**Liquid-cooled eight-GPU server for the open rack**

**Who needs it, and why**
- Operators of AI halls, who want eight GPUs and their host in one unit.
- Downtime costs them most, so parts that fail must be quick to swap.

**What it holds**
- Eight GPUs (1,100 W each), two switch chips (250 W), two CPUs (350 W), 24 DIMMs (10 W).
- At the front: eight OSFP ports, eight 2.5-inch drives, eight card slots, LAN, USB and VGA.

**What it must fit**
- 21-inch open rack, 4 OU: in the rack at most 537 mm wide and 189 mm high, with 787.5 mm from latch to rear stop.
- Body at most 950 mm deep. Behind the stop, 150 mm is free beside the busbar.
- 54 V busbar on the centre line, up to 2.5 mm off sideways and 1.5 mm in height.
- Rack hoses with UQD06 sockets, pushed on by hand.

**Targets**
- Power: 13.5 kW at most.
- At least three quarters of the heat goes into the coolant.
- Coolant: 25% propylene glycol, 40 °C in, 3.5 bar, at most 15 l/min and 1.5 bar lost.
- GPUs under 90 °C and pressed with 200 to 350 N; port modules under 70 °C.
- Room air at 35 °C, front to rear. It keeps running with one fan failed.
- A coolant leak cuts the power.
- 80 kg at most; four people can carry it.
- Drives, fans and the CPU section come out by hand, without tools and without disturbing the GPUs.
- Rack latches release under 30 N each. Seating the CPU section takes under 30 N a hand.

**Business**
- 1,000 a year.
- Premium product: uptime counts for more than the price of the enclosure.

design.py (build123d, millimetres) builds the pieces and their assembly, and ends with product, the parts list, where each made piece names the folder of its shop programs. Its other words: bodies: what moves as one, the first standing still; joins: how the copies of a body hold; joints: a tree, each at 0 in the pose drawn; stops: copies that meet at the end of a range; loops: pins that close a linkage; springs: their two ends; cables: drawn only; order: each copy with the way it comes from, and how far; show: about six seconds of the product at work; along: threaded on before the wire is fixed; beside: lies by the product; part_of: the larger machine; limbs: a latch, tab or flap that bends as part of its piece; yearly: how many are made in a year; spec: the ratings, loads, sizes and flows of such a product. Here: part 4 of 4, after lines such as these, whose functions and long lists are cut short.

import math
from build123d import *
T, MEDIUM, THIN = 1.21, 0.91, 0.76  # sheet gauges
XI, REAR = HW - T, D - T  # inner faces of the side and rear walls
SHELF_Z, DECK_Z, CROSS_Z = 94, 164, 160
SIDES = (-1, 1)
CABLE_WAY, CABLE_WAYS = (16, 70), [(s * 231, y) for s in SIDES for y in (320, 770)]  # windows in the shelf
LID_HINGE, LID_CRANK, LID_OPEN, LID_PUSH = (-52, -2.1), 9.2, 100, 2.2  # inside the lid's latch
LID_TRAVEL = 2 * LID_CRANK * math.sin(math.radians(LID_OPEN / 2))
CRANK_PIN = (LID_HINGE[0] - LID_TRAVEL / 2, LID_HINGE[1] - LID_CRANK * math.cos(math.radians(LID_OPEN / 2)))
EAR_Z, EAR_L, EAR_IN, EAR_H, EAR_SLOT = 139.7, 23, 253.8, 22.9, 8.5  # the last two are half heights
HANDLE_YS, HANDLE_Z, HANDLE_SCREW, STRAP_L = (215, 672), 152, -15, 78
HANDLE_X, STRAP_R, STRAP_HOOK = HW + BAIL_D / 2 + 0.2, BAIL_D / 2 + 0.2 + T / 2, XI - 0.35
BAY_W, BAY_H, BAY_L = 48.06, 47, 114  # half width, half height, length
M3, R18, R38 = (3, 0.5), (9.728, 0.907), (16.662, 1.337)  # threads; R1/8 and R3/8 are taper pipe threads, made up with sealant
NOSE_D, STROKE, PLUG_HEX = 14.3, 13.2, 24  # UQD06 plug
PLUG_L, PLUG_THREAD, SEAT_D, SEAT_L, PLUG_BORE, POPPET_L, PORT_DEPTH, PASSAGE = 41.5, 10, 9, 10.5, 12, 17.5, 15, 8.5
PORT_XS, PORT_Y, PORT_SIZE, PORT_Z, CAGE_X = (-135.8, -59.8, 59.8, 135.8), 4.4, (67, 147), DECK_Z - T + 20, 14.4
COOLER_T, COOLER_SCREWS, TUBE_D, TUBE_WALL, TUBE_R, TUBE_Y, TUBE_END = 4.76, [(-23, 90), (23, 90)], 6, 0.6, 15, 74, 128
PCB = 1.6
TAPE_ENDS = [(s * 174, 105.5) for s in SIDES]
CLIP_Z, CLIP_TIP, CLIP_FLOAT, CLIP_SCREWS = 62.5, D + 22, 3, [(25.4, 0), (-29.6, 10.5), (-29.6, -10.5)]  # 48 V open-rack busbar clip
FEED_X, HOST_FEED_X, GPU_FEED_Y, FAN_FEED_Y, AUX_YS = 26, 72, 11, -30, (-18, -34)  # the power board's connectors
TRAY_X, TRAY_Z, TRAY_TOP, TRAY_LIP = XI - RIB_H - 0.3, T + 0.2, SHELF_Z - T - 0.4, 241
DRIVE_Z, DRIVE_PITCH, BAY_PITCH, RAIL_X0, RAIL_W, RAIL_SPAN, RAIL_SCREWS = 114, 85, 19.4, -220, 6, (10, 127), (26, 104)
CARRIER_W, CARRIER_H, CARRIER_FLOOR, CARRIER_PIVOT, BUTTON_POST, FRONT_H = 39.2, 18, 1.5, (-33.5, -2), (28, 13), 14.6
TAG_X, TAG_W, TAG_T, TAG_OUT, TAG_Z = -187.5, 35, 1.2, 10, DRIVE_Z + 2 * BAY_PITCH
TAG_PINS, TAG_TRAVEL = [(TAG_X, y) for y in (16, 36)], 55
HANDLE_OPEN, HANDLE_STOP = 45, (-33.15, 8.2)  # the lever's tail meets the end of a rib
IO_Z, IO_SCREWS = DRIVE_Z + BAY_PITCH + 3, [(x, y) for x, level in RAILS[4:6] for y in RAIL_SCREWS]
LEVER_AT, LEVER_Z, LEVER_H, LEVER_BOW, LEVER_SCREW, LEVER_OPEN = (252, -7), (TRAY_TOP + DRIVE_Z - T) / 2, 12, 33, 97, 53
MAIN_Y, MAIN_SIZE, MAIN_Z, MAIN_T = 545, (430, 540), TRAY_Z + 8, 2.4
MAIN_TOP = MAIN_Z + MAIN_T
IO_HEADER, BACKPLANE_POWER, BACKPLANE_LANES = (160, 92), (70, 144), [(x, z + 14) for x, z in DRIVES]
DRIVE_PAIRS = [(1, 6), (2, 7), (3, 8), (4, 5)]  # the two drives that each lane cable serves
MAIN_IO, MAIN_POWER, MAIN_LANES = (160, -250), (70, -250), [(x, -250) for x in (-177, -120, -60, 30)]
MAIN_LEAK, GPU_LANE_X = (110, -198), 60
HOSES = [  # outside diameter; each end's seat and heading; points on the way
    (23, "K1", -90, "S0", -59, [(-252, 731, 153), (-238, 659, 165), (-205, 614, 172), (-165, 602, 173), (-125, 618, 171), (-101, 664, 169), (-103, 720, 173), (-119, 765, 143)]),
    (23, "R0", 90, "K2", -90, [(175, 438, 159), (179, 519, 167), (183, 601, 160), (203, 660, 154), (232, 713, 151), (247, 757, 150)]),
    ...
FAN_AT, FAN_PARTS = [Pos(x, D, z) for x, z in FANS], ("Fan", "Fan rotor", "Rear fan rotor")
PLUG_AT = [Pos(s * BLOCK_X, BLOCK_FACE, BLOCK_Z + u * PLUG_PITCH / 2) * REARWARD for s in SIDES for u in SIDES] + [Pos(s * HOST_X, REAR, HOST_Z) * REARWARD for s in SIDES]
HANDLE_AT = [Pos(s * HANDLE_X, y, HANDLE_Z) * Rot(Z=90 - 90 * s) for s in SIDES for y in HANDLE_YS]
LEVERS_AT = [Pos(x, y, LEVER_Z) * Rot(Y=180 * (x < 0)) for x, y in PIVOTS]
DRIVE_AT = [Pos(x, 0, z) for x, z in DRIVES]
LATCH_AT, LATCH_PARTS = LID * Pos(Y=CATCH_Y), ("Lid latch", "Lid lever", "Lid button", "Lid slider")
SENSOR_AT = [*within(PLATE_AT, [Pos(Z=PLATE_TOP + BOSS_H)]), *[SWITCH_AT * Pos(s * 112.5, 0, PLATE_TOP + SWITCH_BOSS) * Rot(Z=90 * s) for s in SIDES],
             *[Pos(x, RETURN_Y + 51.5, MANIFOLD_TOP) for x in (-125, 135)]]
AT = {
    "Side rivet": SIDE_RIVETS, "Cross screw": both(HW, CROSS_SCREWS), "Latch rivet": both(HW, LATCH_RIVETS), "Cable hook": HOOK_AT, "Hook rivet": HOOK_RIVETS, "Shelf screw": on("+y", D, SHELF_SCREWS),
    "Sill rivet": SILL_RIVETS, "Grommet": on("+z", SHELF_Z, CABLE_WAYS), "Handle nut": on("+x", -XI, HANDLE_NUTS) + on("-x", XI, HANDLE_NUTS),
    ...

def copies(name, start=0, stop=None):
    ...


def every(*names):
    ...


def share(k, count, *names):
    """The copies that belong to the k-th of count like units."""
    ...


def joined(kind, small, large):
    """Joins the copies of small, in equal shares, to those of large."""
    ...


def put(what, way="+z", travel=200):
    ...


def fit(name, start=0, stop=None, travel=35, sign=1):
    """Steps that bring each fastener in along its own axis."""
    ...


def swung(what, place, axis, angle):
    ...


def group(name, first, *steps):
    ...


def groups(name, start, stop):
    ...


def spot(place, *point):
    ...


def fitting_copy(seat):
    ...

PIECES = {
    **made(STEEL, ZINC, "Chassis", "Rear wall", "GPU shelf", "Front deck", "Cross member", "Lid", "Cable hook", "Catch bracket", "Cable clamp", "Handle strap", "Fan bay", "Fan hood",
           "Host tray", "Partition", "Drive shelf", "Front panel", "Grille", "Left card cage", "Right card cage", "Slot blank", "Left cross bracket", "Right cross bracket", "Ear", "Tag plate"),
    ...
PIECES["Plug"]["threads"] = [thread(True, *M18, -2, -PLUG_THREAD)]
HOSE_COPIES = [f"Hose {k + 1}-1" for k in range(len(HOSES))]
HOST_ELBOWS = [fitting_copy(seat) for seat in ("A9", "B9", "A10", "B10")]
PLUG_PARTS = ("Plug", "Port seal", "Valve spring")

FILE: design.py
BODIES = {
    "frame": ["Chassis-1"],
    "tray": every("Host tray", "Partition", "Drive shelf", "Front panel", "Grille", "Floor rivet", "Roof rivet", "Front rivet", "Pivot rivet",
                  "Drive rail", "Rail screw", "Tag plate", "Tag pin", "Backplane", "Backplane screw", "Drive socket", "IO board", "IO spacer", "IO screw",
                  "USB port", "LAN port", "VGA port", "Twin LAN port", "Push button", "Lamp holder", "Main board", "Main standoff", "Main screw", "CPU", "DIMM bank", "DIMM", "Host plug",
                  "Air baffle", "Host block", "Host screw", "Barb") + share(2, 3, *PLUG_PARTS, "Supply band", "Return band") + share(4, 5, "Plate base", "Plate cover") + copies("Thermal pad", 10)
    + copies("Plate spring", 32, 40) + copies("Spring screw", 32, 40) + HOST_ELBOWS + HOSE_COPIES[-3:] + copies("Bus converter", 1) + copies("Converter sink", 1) + copies("Leak sensor", 8, 10),
    **{f"cage {k + 1}": copies(f"{name} card cage") + share(k, 2, "Slot blank", "Blank screw", "Cage pull", "Pull screw") for k, name in enumerate(("Left", "Right"))},
    **{f"thumb screw {k + 1}": share(k, 2, "Cage screw") for k in range(2)},
    **{f"lever {k + 1}": share(k, 2, "Tray lever", "Stud sleeve") for k in range(2)}, **{f"stud {k + 1}": share(k, 2, "Lever stud") for k in range(2)},
    **{f"drive {k + 1}": share(k, 8, "Carrier", "Drive", "Drive screw", "Carrier button", "Carrier screw") for k in range(8)}, **{f"handle {k + 1}": share(k, 8, "Carrier lever") for k in range(8)},
    **{f"fan {k + 1}": share(k, 4, "Fan", "Shutter", "Fan screw") for k in range(4)}, **{f"rotor {k + 1}": share(k, 4, "Fan rotor") for k in range(4)},
    **{f"flap {k + 1}": share(k, 12, "Flap") for k in range(12)}, **{f"valve {k + 1}": share(k, 6, "Poppet", "Poppet seal") for k in range(6)},
    **{f"bail {k + 1}": share(k, 4, "Bail") for k in range(4)}, **{f"rear rotor {k + 1}": share(k, 4, "Rear fan rotor") for k in range(4)},
    **{name.lower(): copies(name) for name in LATCH_PARTS[1:]}, "tag": copies("Pull-out tag"),
}


def joint(name, kind, carrier, at, axis, span=None, **more):
    return {"name": name, "type": kind, "on": carrier, "moves": name, "at": list(at), "axis": axis, **({"range": span} if span else {}), **more}


QUARTER, BUTTON_PUSH, LEAF_SPREAD, UNSCREWED = 90, 8, 2.2, 8 * 360
LATCH_KNEE = 120  # the whole leaf bends; about this point barb and tab move as they do then
JOINTS = [
    joint("tray", "slide", "frame", (0, 0, TRAY_Z), [0, -1, 0], [0, 890], comes_out=True, after={"lever 1": LEVER_OPEN, "lever 2": LEVER_OPEN, "stud 1": QUARTER, "stud 2": QUARTER}),
    *[joint(f"lever {k + 1}", "hinge", "tray", LEVERS_AT[k].position, [0, 0, s], [0, LEVER_OPEN], after={f"stud {k + 1}": QUARTER}, holds_by="hand") for k, s in enumerate(SIDES)],
    # the bought stud's own spring keeps its pin across the slot
    *[joint(f"stud {k + 1}", "hinge", f"lever {k + 1}", p.position, [0, -1, 0]) for k, p in enumerate(AT["Lever stud"])],
    *[joint(f"cage {k + 1}", "slide", "tray", p.position, [0, -1, 0], [0, 185], comes_out=True, after={f"thumb screw {k + 1}": UNSCREWED}) for k, p in enumerate(AT["Cage pull"])],
    # each thumb screw turns in the tray's thread, and once free it stays captive in its cage
    *[joint(f"thumb screw {k + 1}", "screw", "tray", p.position, [0, -1, 0], [0, UNSCREWED], pitch=M3[1], comes_out=True) for k, p in enumerate(AT["Cage screw"])],
    *[joint(f"drive {k + 1}", "slide", "tray", p.position, [0, -1, 0], [0, 125], comes_out=True, after={f"button {k + 1}": BUTTON_PUSH, f"handle {k + 1}": HANDLE_OPEN}) for k, p in enumerate(DRIVE_AT)],
    *[joint(f"handle {k + 1}", "hinge", f"drive {k + 1}", spot(p, *CARRIER_PIVOT), [0, 0, -1], [0, HANDLE_OPEN], after={f"button {k + 1}": BUTTON_PUSH},
            holds_by=share(k, 8, "Carrier lever", "Carrier button")) for k, p in enumerate(DRIVE_AT)],
    *[joint(f"fan {k + 1}", "slide", "frame", p.position, [0, 1, 0], [0, 115], comes_out=True, after={f"leaf {2 * k + j}": LEAF_SPREAD for j in (1, 2)}) for k, p in enumerate(FAN_AT)],
    *[joint(f"{name} {k + 1}", "hinge", f"fan {k + 1}", p.position, [0, s, 0]) for k, p in enumerate(AT["Fan"]) for name, s in zip(("rotor", "rear rotor"), SIDES)],
    joint("tag", "slide", "tray", (TAG_X, 0, TAG_Z + MEDIUM), [0, -1, 0], [0, TAG_TRAVEL]),
    joint("lid lever", "hinge", "frame", spot(LATCH_AT, 0, *LID_HINGE), [1, 0, 0], [0, LID_OPEN], after={"lid button": LID_PUSH}, holds_by=every("Lid button", "Lid latch")),
    joint("lid button", "slide", "lid lever", LATCH_AT.position, [0, -1, 0], [0, LID_PUSH]),  # the bought latch's own spring returns it
    joint("lid slider", "slide", "frame", spot(LATCH_AT, 0, 0, -11.5), [0, 1, 0], [0, LID_TRAVEL]),
    *[joint(f"flap {k + 1}", "hinge", f"fan {k // 3 + 1}", p.position, [1, 0, 0], [0, 80], holds_by="load") for k, p in enumerate(AT["Flap"])],
    # the probe of the rack hose's socket opens each valve and holds it open
    *[joint(f"valve {k + 1}", "slide", "frame" if k < 4 else "tray", p.position, [0, -1, 0], [0, STROKE], holds_by="load") for k, p in enumerate(AT["Poppet"])],
    # the lifting handles are unscrewed and unhooked before the server goes into its rack
    *[joint(f"bail {k + 1}", "hinge", "frame", p.position, [0, 1 if k < 2 else -1, 0], [0, 170], slack=True) for k, p in enumerate(HANDLE_AT)],
]
LIMBS = [
    *[{"name": f"button {k + 1}", "of": copy, "box": [[22, -9, -8], [36, 9, 8]], "at": spot(p, 25.7, 9, 0), "axis": [0, 0, 1], "range": [0, BUTTON_PUSH]}
      for k, (copy, p) in enumerate(zip(copies("Carrier button"), AT["Carrier button"]))],
    *[{"name": f"leaf {k + 1}", "of": copy, "box": [[45, 24, -11], [60, 132, 11]], "at": spot(p, BAY_W, 24, 0), "axis": [0, 0, SIDES[k % 2]], "range": [0, LEAF_SPREAD]}
      for k, (copy, p) in enumerate(zip(copies("Fan leaf"), AT["Fan leaf"]))],
    *[{"name": f"{name} latch", "of": f"{name.title()} rack latch-1", "box": [[s * 264 - 10, -60, -16], [s * 264 + 10, LATCH_KNEE, 16]], "at": [s * XI, LATCH_KNEE, EAR_Z], "axis": [0, 0, -s], "range": [0, 3.8]}
      for name, s in zip(("left", "right"), SIDES)],
]
JOINS = [
    *joined("braze", "Plate base", "Plate cover"), *joined("braze", "Switch base", "Switch cover"), *joined("braze", "Supply floor", "Supply manifold"),
    *joined("braze", every("Return floor", "Outlet block"), "Return manifold"), *joined("solder", "Cooler tube", "Cooler plate"), *joined("weld", "Fan hood", "Fan bay"),  # spot welds
    *joined("press", every("Handle nut", "Wall standoff"), "Chassis"), *joined("press", "Power standoff", "GPU shelf"),
    *joined("press", every("Leak standoff", "Port standoff"), "Front deck"), *joined("press", every("Socket standoff", "Lip pin"), "Rear wall"), *joined("press", "Main standoff", "Host tray"),
    *joined("press", "Stud sleeve", "Tray lever"),  # the sleeve is knurled
    *joined("press", "Supply band", ["Plug-1", "Plug-2", "Plug-5"]), *joined("press", "Return band", ["Plug-3", "Plug-4", "Plug-6"]),  # stretched on
    *joined("stake", "Tag pin", "Tag plate"), *joined("snap", "Wire holder", "Cross member"), *joined("glue", "Port pad", "Cooler plate"),
    *joined("stake", "Lid pin", "Lid"), *joined("snap", "Grommet", "GPU shelf"), *joined("snap", "Lid latch", "Lid"), *joined("press", "Catch pin", "Catch bracket"), *joined("snap", "Fan socket", "Rear wall"),
    *joined("glue", "Leak tape", "Front deck"), *joined("glue", "Label", copies("Plate cover", 0, 8) + copies("Switch cover")),
    *joined("glue", "Leak sensor", copies("Plate cover") + 2 * copies("Switch cover") + 2 * copies("Return manifold")),
    # the pads are only tacky, and the plates' springs clamp them
    *joined("glue", "Thermal pad", copies("Plate base", 0, 8) + copies("Switch base") + copies("Plate base", 8)), *joined("glue", "Gap pad", copies("Plate base", 0, 8)),
    *joined("solder", every("GPU", "Switch chip"), "Baseboard"),  # each GPU module is screwed down on soldered mezzanine connectors
    *joined("solder", "OSFP cage", every("Teal port board", "Blue port board")),  # the connector is soldered, the cage's pins are pressed in
    *joined("solder", every("CPU", "DIMM bank", "Host plug") + copies("Bus converter", 1), "Main board"),  # of a CPU only the socket is soldered
    ["Bus converter-1", "Power board-1", "solder"],
    *joined("glue", "Converter sink", "Bus converter"), *joined("solder", "Drive socket", "Backplane"),
    *joined("solder", every("USB port", "LAN port", "VGA port", "Twin LAN port", "Push button", "Lamp holder"), "IO board"),
    *joined("snap", "DIMM", "DIMM bank"),
    *[[copy, fitting_copy(seat), "crimp"] for copy, h in zip(HOSE_COPIES, HOSES) for seat in (h[1], h[3])],
]
ORDER = [
    *[group(f"plate {k + 1}", share(k, 10, "Plate base"), put(share(k, 10, "Plate cover"), "+z", 20)) for k in range(10)],
    group("switch plate", copies("Switch cover"), put("Switch base", "-z", 20)),
    *[group(f"bar {k + 1}", share(k, 2, "Cable bar"), put(name, "-z", 20)) for k, name in enumerate(("Short post", "Long post"))],
    group("Supply", copies("Supply floor"), put("Supply manifold", "+z", 20)),
    group("Return", copies("Return floor"), put("Return manifold", "+z", 20), put("Outlet block", "+z", 20), put([fitting_copy("R0")], "+y", 20), put(["@bar 1"], "+z", 20), *fit("Bar screw")),
    *[group(f"bracket {k + 1}", copies(f"{name} cross bracket"), put(share(k, 2, "Cable guide"), "-z", 30), *fit("Guide screw", k, k + 1)) for k, name in enumerate(("Left", "Right"))],
    group("tag", copies("Tag plate"), put("Pull-out tag", "+z", 20), *fit("Tag pin")),
    *[group(f"cooler {k + 1}", share(k, 4, "Cooler plate"), put(share(k, 4, "Cooler tube"), "+z", 20), put(share(k, 4, "Port pad"), "+z", 20)) for k in range(4)],
    *[group(f"bay {k + 1}", share(k, 4, "Fan bay"), put(share(k, 4, "Fan hood"), "+z", 30), put([f"Fan leaf-{2 * k + 1}"], "+x", 20), put([f"Fan leaf-{2 * k + 2}"], "-x", 20),
            *fit("Leaf rivet", 4 * k, 4 * k + 4)) for k in range(4)],
    *[group(f"fan {k + 1}", share(k, 4, *FAN_PARTS), put(share(k, 4, "Shutter"), "+y", 30), *fit("Fan screw", 4 * k, 4 * k + 4), put(share(k, 4, "Flap"), "+y", 20)) for k in range(4)],
    *[group(f"poppet {k + 1}", share(k, 6, "Poppet"), put(share(k, 6, "Poppet seal"), "+y", 10)) for k in range(6)],
    *[group(f"plug {k + 1}", share(k, 6, "Plug"), put([f"@poppet {k + 1}"], "-y", 60), put(share(k, 6, "Valve spring"), "-y", 45), put(share(k, 6, "Port seal"), "-y", 20)) for k in range(6)],
    *[group(f"carrier {k + 1}", share(k, 8, "Carrier"), *[put(share(k, 8, name), "+z", 25) for name in ("Carrier lever", "Carrier button", "Carrier screw", "Drive")],
            *fit("Drive screw", 4 * k, 4 * k + 4)) for k in range(8)],
    *[group(f"cage {k + 1}", copies(f"{name} card cage"), put(share(k, 2, "Cage pull"), "-y", 20), *fit("Pull screw", 2 * k, 2 * k + 2),
            put(share(k, 2, "Slot blank"), "-+"[k] + "x", 130), *fit("Blank screw", 4 * k, 4 * k + 4)) for k, name in enumerate(("Left", "Right"))],
    *[group(f"ear {k + 1}", share(k, 2, "Ear"), put(share(k, 2, "Ear core"), "-y", 30), *fit("Core screw", 2 * k, 2 * k + 2)) for k in range(2)],
    *[group(f"port {k + 1}", [copy], put(share(k, 4, "OSFP cage"), "-z", 20)) for k, copy in enumerate(every("Teal port board", "Blue port board"))],
    *[group(f"block {k + 1}", share(k, 2, "Coupling block"), *fit("Blanking plug", k, k + 1), put([fitting_copy(f"K{k + 1}")], "-y", 20)) for k in range(2)],
    *[group(f"lifter {k + 1}", share(k, 4, "Handle strap"), put(share(k, 4, "Bail"), "+-"[k // 2] + "x", 20)) for k in range(4)],
    group("clip", every("Busbar clip", "Clip contact", "Earth spring")),
    group("rear", copies("Rear wall"), *fit("Socket standoff", sign=-1), *fit("Lip pin", sign=-1), put(groups("bay", 2, 4), "+y", 20), put(groups("bay", 0, 2), "+y", 20), *fit("Bay rivet"), put("Fan socket", "-y", 20),
          put("Cable hook", "-y", 20), *fit("Hook rivet"), put(["@clip"], "-y", 40), *fit("Clip washer"), *fit("Clip screw"), put("Host socket", "-y", 10), *fit("Socket screw")),
    group("power", copies("Power board"), put(["Bus converter-1"], "-z", 20), put(["Converter sink-1"], "-z", 20)),
    group("shelf", copies("GPU shelf"), *fit("Power standoff", sign=-1), put(["@bar 2"], "+z", 20), *fit("Post screw"), *fit("Grommet"), put(["@power"], "-z", 20), *fit("Power screw")),
    group("catch", copies("Catch bracket"), *fit("Catch pin", sign=-1)),
    group("deck", copies("Front deck"), *fit("Port standoff", sign=-1), *fit("Leak standoff", sign=-1), put(["@catch"]), *fit("Catch rivet"), put("Leak tape")),
    group("baseboard", every("Baseboard frame", "Baseboard"), put(every("GPU", "Switch chip"))),
    group("backplane", copies("Backplane"), put("Drive socket", "-y", 20)),
    group("io", copies("IO board"), put(every("USB port", "LAN port", "VGA port", "Twin LAN port", "Push button", "Lamp holder"), "+z", 20)),
    group("main", copies("Main board"), put(every("CPU", "DIMM bank", "Host plug") + copies("Bus converter", 1), "+z", 20), put(copies("Converter sink", 1), "+z", 20)),
    group("tray", copies("Host tray"), *fit("Main standoff", sign=-1), put("Partition"), put("Grille", "-y", 30), *fit("Floor rivet"), put("Drive shelf"), *fit("Roof rivet"), put(copies("Drive rail", 0, 6)),
          put(copies("Drive rail", 6)), put(["@tag"]), *fit("Rail screw"), put("IO spacer"), put(["@io"]), *fit("IO screw"), put(groups("carrier", 0, 8), "-y", 130), put("Front panel", "-y", 30), *fit("Front rivet"),
          put(["@backplane"], "+y", 30), *fit("Backplane screw"), put(["@main"]), *fit("Main screw", 0, 9), put("DIMM"), put(copies("Thermal pad", 10)), put(groups("plate", 8, 10)),
          put(copies("Plate spring", 32, 40)), *fit("Spring screw", 32, 40), put(copies("Leak sensor", 8, 10)), put(HOST_ELBOWS), put("Host block", "+y", 40), *fit("Host screw"), put("Barb", "-y", 20),
          put(groups("plug", 4, 6), "+y", 30), {"put": HOSE_COPIES[-3:], "in_place": "threaded"}, put(groups("cage", 0, 2), "-y", 190), *fit("Cage screw"),
          put(copies("Supply band", 2) + copies("Return band", 2), "+y", 40), put("Air baffle"), *fit("Main screw", 9)),
    group("lid", copies("Lid"), *fit("Lid pin"), put(every(*LATCH_PARTS), "-z", 20)),
    {"put": copies("Chassis")}, *fit("Handle nut"), *fit("Wall standoff", sign=-1), put(["@shelf"], "+y", 600), put(["@rear"], "+y", 60),
    put("Left rack latch", "+x", 20), put("Right rack latch", "-x", 20), *fit("Latch rivet"),
    *[put([what], "+-"[k] + "x", 20) for k in range(2) for what in (f"Keeper-{k + 1}", f"Pull loop-{k + 1}", f"@ear {k + 1}")], *fit("Keeper screw"), *fit("Ear screw"), put(["@deck"]),
    *fit("Side rivet"), *fit("Sill rivet"), *fit("Shelf screw"), put(["@baseboard"]), *fit("Baseboard screw"),
    put(copies("Thermal pad", 0, 10) + copies("Gap pad")), put(groups("plate", 0, 8) + ["@switch plate", "@Supply", "@Return"]), *fit("Manifold screw"),
    put(copies("Plate spring", 0, 32) + copies("Plate spring", 40)), *fit("Spring screw", 0, 32), *fit("Spring screw", 40), put(copies("Label") + copies("Leak sensor", 0, 8) + copies("Leak sensor", 10)),
    put([c for c in copies("Elbow") if c not in HOST_ELBOWS] + copies("Main elbow")), put(every("Swivel", "Red ring", "Blue ring")), put(every("Long swivel", "Red collar", "Blue collar")),
    {"put": groups("block", 0, 2), "path": [[0, -12, 0], [0, 0, 120]]}, *fit("Block screw"), put(groups("plug", 0, 4), "+y", 30), put(every("Supply band", "Return band")[0:2] + copies("Return band", 0, 2), "+y", 40),
    put(groups("bracket", 0, 2)), *fit("Cross screw"), put("Cross member"), *fit("Bracket screw"), put("Wire holder"),
    put("Fan board", "+x", 20), *fit("Wall screw"), put(groups("cooler", 0, 4), "+z", 10), *fit("Cooler screw"),
    {"put": HOSE_COPIES[:-3], "in_place": "threaded"}, put(every("Bridge", "Switch strap", "Cable clamp", "Leak board")),
    *fit("Bridge screw"), *fit("Clamp screw"), *fit("Leak screw"),
    # the cages' noses go into the deck's wall tilted, over the coolers' tubes; then the boards are laid down on the pads
    {"put": groups("port", 0, 4), "turn": {"at": [0, T / 2, (PORT_Z + DECK_Z + COOLER_T) / 2], "axis": [1, 0, 0], "angle": 6}, "path": [[0, 9.5, 1], [0, 0, 40]]}, *fit("Port screw"),
    put(["@tray"], "-y", 900), *[swung(share(k, 2, "Tray lever"), LEVERS_AT[k], [0, 0, s], 36) for k, s in enumerate(SIDES)], *fit("Pivot rivet"),
    *[swung(share(k, 2, "Stud sleeve", "Lever stud"), p, [0, 1, 0], QUARTER) for k, p in enumerate(AT["Lever stud"])], put(groups("fan", 0, 4), "+y", 130),
    *[{**put(groups("lifter", 2 * k, 2 * k + 2), "-+"[k] + "x", 20), "turn": {"at": [s * (STRAP_HOOK + T), 0, HANDLE_Z + STRAP_R + 1.5 * T], "axis": [0, -s, 0], "angle": QUARTER}} for k, s in enumerate(SIDES)],
    *fit("Handle screw"), put(["@lid"]),
]
RED_WIRE, BLACK_WIRE, YELLOW_WIRE, BLUE_WIRE = "#d8352c plastic", "#1d1d1f plastic", "#e8d22e plastic", "#1f4258 plastic"
FEED_54, FEED_12, PAIR, SIGNAL = [BLACK_WIRE] * 6 + [RED_WIRE] * 6, [YELLOW_WIRE, BLACK_WIRE] * 3, [RED_WIRE, BLACK_WIRE], [BLUE_WIRE, BLACK_WIRE, BLACK_WIRE]
SENSOR_ENDS = [spot(p, s * 17, -35.5, 2.4) for p in SENSOR_AT for s in SIDES]


def rising(side, y):
    """Up through a grommet in the shelf."""
    x = CABLE_WAYS[-1][0]
    return [(side * (x - 9), y, SHELF_Z - 17), (side * x, y, SHELF_Z), (side * (x + 5), y - 2, SHELF_Z + 16)]


HARNESSES = [  # the wires' colours and diameter, and their way; the empty card cages have no risers or leads
    (FEED_54, 3.8, [(-120, 741, 74), (-175, 762, 72), *rising(-1, 785), (-243, 750, 116), (-246, 680, 108), (-250, 450, 112), (-216, 412, 135), (-178, 404, 150), (-169, 386, 146), (-194, 348, 150), (-196, 316, 114)]),
    (FEED_54, 3.8, [(120, 741, 74), (175, 762, 72), *rising(1, 785), (247, 750, 116), (254, 670, 112), (242, 559, 127), (254, 428, 123), (232, 400, 145), (206, 374, 140), (198, 346, 146), (196, 316, 114)]),
    (FEED_12, 3, [(120, 712, 77), (180, 740, 74), *rising(1, 762), (234, 725, 113), (231, 640, 107), (236, 520, 112), (226, 413, 124), (194, 388, 150), (157, 426, 178), (120, 467, 163), (85, 473, 161), (45, 439, 151), (25, 396, 156), (24, 338, 148), (20, 308, 118)]),
    (FEED_12, 3, [(120, 696, 77), (180, 724, 74), *rising(1, 746), (230, 715, 120), (229, 640, 119), (230, 520, 123), (215, 402, 141), (184, 384, 165), (150, 406, 177), (114, 440, 158), (61, 438, 157), (8, 420, 156), (-17, 378, 148), (-20, 338, 145), (-20, 308, 118)]),
    # four fine-stranded leads of 16 mm2 from each pole of the busbar clip, bowed so that it can float
    *[([colour], 7.5, [(s * 5, 818, z + 4.5 * k), (s * (7 + 2 * k), 806, z + rise / 4 + 4 * k), (s * (14 + 5 * k), 791, z + rise * 2 / 3 + 2 * k), (s * (FEED_X + 7 * k), 779, z + rise)])
      for s, colour in zip(SIDES, PAIR) for z, rise in ((CLIP_Z + 9, 6), (CLIP_Z - 9, 16)) for k in SIDES],
    (PAIR * 2, 3, [(72, 785, 75), (60, 812, 56), (14, 828, MAIN_TOP + 16)]),  # to the host's socket
    (PAIR, 3, [(-120, 700, 77), (-180, 725, 75), *rising(-1, 750), (-235, 715, 110), (-234, 601, 101), (-235, 472, 121), (-248, 440, 154)]),

    *[([BLUE_WIRE], 6, [(s * GPU_LANE_X, 828, MAIN_TOP + 16), (s * 85, 812, 50), (s * 190, 770, 60), (s * 214, 690, 64), (s * 208, 370, 72), *rising(s, 325), (s * 205, 284, 116), (s * 140, 272, 114), (s * 110, 298, 108)])
      for s in SIDES],  # the host's fast lanes to the GPUs

    ([BLACK_WIRE], 6, [(-165, 840, 179), (-200, 826, 170), (-222, 790, 141), (-228, 700, 127), (-230, 620, 135), (-248, 575, 154)]),
    ([BLACK_WIRE], 6, [(111, 840, 179), (85, 835, 160), (0, 838, 138), (-120, 836, 150), (-205, 822, 150), (-228, 780, 128), (-236, 690, 122), (-228, 590, 125), (-248, 537, 154)]),
    ([BLACK_WIRE], 6, [(-186.5, 840, 85), (-205, 832, 104), (-224, 800, 112), (-226, 700, 110), (-226, 560, 115), (-248, 499, 154)]),
    ([BLACK_WIRE], 6, [(132.5, 840, 85), (90, 826, 112), (0, 831, 130), (-120, 836, 135), (-205, 826, 135), (-226, 790, 122), (-229, 690, 118), (-222, 530, 125), (-248, 461, 154)]),
    *[(wires, d, [(s * x, y, z) for x, y, z in way]) for s in SIDES for wires, d, way in (
        (SIGNAL, 6, [(152, 151, 179), (140, 184, 180), (108, 226, 179), (112, 260, 168), (148, 287, 165), (213, 292, 166), (254, 327, 163), (246, 350, 129), (222, 300, 124), (185, 279, 112), (140, 298, 108)]),
        (SIGNAL, 6, [(76, 151, 179), (84, 186, 180), (96, 226, 179), (104, 274, 178), (152, 290, 172), (215, 298, 173), (246, 340, 158), (232, 352, 128), (214, 310, 128), (160, 274, 122), (80, 298, 108)]),
        (FEED_12[:2], 2, [(135.8, 151, 180), (130, 185, 185), (104, 226, 182), (106, 262, 174), (150, 270, 164), (202, 266, 164), (211, 265, 146), (210, 268, 124), (190, 270, 123), (160, 274, 133), (60, 282, 130), (22, 298, 116)]),
        (FEED_12[:2], 2, [(59.8, 151, 180), (66, 185, 185), (98, 226, 182), (102, 264, 174), (150, 275, 164), (205, 271, 166), (215, 269, 146), (214, 272, 124), (192, 275, 122), (160, 279, 133), (62, 287, 130), (26, 298, 116)]))],
    *[(PAIR, 1.2, [SENSOR_ENDS[a], Vector(SENSOR_ENDS[a]) + (30, -9, -1), SENSOR_ENDS[b]]) for a, b in ((1, 2), (3, 4), (5, 6), (8, 11), (10, 13), (12, 15))],
    (PAIR, 1.2, [SENSOR_ENDS[9], (-174, 440, 132), (-156, 392, 130), SENSOR_ENDS[24]]),
    (PAIR, 1.2, [SENSOR_ENDS[25], (-120, 352, 146), (-150, 330, 156), (-162, 304, 163), (-176, 275, 166), (-178, 240, 167), (-135, 204, 166), (-55, 200, 167), (-18, 214, 176)]),
    (PAIR, 1.2, [SENSOR_ENDS[7], (152, 640, 128), SENSOR_ENDS[23]]),
    (PAIR, 1.2, [SENSOR_ENDS[22], (128, 610, 130), (52, 612, 130), (0, 614, 127), (-52, 610, 130), (-125, 611, 130), SENSOR_ENDS[20]]),
    (PAIR, 1.2, [SENSOR_ENDS[21], (-104, 565, 129), (-55, 562, 126), (60, 563, 126), (114, 545, 127), (108, 500, 128), (112, 400, 130), SENSOR_ENDS[26]]),
    (PAIR, 1.2, [SENSOR_ENDS[27], (154, 340, 152), (160, 304, 163), (165, 275, 166), (168, 240, 167), (135, 208, 166), (55, 208, 167), (18, 214, 176)]),
    (PAIR, 1.2, [(*TAPE_ENDS[0], DECK_Z + 2.8), (-197, 160, 166), (-180, 198, 166), (-120, 200, 166), (-50, 196, 167), (-6, 214, 176)]),
    (PAIR, 1.2, [(*TAPE_ENDS[1], DECK_Z + 2.8), (187, 131, 166), (174, 157, 165)]),  # ends in the tape's terminating resistor
    ([YELLOW_WIRE, BLUE_WIRE, BLACK_WIRE], 1.2, [(6, 214, 176), (6, 238, 178), (4, 257, 160), (2, 275, 128), (0, 298, 116)]),
    (PAIR, 1.2, [SENSOR_ENDS[16], (-62, 596, 49), (62, 596, 49), SENSOR_ENDS[19]], "tray"),
    (PAIR, 1.2, [SENSOR_ENDS[18], (122, 560, 35), (112, 420, 35), (MAIN_LEAK[0], MAIN_Y + MAIN_LEAK[1], MAIN_TOP + 6)], "tray"),
    *[(colours, d, [(x, RAIL_SPAN[1] + PCB + high, z), (x, 175, min(z - 10, 130)), (u, 230, 70), (u, 282, 34), (u, MAIN_Y + v, MAIN_TOP + high)], "tray")
      for colours, d, high, (x, z), (u, v) in [(FEED_12 + SIGNAL[:2], 2, 8.5, BACKPLANE_POWER, MAIN_POWER),
                                               *[([BLUE_WIRE], 4, 5, BACKPLANE_LANES[k - 1], end) for drives, end in zip(DRIVE_PAIRS, MAIN_LANES) for k in drives]]],
    ([BLACK_WIRE] * 4, 3, [(*IO_HEADER, IO_Z + 7.5), *[(IO_HEADER[0], y, z) for y, z in ((112, 156), (145, 156), (215, 100), (280, 40))], (MAIN_IO[0], MAIN_Y + MAIN_IO[1], MAIN_TOP + 6)], "tray"),
]


def wires(colours, d, way, body="frame"):
    """Wires that run side by side, four to a layer."""
    way = [Vector(p) for p in way]
    headings = [(b - a).normalized() for a, b in zip(way[:1] + way, way[1:] + way[-1:])]
    offsets = [((k % 4 - min(len(colours) - 1, 3) / 2) * d, (k // 4 - (len(colours) - 1) // 4 / 2) * d) for k in range(len(colours))]
    return [{"d": d, "finish": colour, "through": [[body, list(p + t.cross(Axis.Z.direction).normalized() * aside + (0, 0, up)), list(t)] for p, t in zip(way, headings)]}
            for colour, (aside, up) in zip(colours, offsets)]


OPEN, SHUT = [{f"valve {k + 1}": travel for k in range(6)} for travel in (STROKE, 0)]
SPEC = {
    "volts": 54, "watts": 12000, "grams": 69000, "air": {"in": [0, -1, 0], "watts": 1100, "rise": 15, "inlet": 35},
    "mates": [["Chassis-1", "open rack 4OU"], ["Plug-1", "UQD06 plug"], ["Drive-1", "drive 2.5"], ["Slot blank-1", "PCIe bracket"], ["OSFP cage-1", "OSFP cage"],
              ["LAN port-1", "RJ45 jack"], ["Fan-1", "fan 92"], ["DIMM-1", "DIMM"]],
    "swap": {"pull": [0, -1, 0], "grip": "Pull loop-1", "release": "left latch", "tools": False},  # the six hoses come off first, and both latches are pressed
    "floats": {"Busbar clip-1": CLIP_FLOAT},
    "loop": {"of": "PG25", "lpm": 13.5, "bar": 3.5, "inlet": 40, "drop_bar": 1.5},
    # the two upper plugs of a side share one block and one circuit
    "flows": [{"of": "PG25", "bar": 3.5, "lpm": lpm, "in": spot(PLUG_AT[a], 0, 0, PLUG_L - 1), "out": spot(PLUG_AT[b], 0, 0, PLUG_L - 1), "open": OPEN, "shut": SHUT}
              for a, b, lpm in ((0, 2, 6.25), (1, 3, 6.25), (4, 5, 1))],
}
product = {
    "name": "Liquid-cooled eight-GPU server, 4 OU", "yearly": 1000, "part_of": "open rack", "beside": every("Lid", "Lid pin", *LATCH_PARTS),
    "pieces": PIECES, "bodies": BODIES, "joins": JOINS, "joints": JOINTS, "limbs": LIMBS, "order": ORDER, "spec": SPEC,
    "cables": [wire for harness in HARNESSES for wire in wires(*harness)],
    "loops": [{"between": ["lid slider", "lid lever"], "type": "slot", "along": [0, 0, 1], "at": spot(LATCH_AT, 0, *CRANK_PIN), "axis": [1, 0, 0]}],
    "stops": [{"joint": "tag", "at": 0, "between": ["Pull-out tag-1", "Tag pin-1"]}, {"joint": "tag", "at": TAG_TRAVEL, "between": ["Pull-out tag-1", "Tag pin-2"]},
              *[{"joint": f"lever {k}", "at": LEVER_OPEN, "between": [f"Tray lever-{k}", "Front panel-1"]} for k in (1, 2)],
              *[{"joint": f"handle {k}", "at": HANDLE_OPEN, "between": [f"Carrier lever-{k}", f"Carrier-{k}"]} for k in range(1, 9)],
              *[{"joint": f"valve {k}", "at": 0, "between": [f"Poppet-{k}", f"Plug-{k}"]} for k in range(1, 7)]],
    "springs": [{"copy": f"Valve spring-{k + 1}", "from": ["frame" if k < 4 else "tray", spot(p, 0, 0, -PORT_DEPTH)], "to": [f"valve {k + 1}", spot(p, 0, 0, PLUG_L - POPPET_L)]} for k, p in enumerate(PLUG_AT)],
    "show": [{"move": {**OPEN, **{f"flap {k}": 70 for k in range(1, 13)}, **{f"{name} {k}": 1440 for k in range(1, 5) for name in ("rotor", "rear rotor")}}, "seconds": 1.5},
             {"move": {"stud 1": QUARTER, "stud 2": QUARTER, "button 3": BUTTON_PUSH, "lid button": LID_PUSH, "valve 5": 0, "valve 6": 0}, "seconds": 0.7},
             {"move": {"lever 1": LEVER_OPEN, "lever 2": LEVER_OPEN, "handle 3": HANDLE_OPEN, "lid lever": LID_OPEN}, "seconds": 1},
             {"move": {"drive 3": 80, "tag": TAG_TRAVEL}, "seconds": 1}, {"move": {"tray": 450}, "seconds": 2}],
}
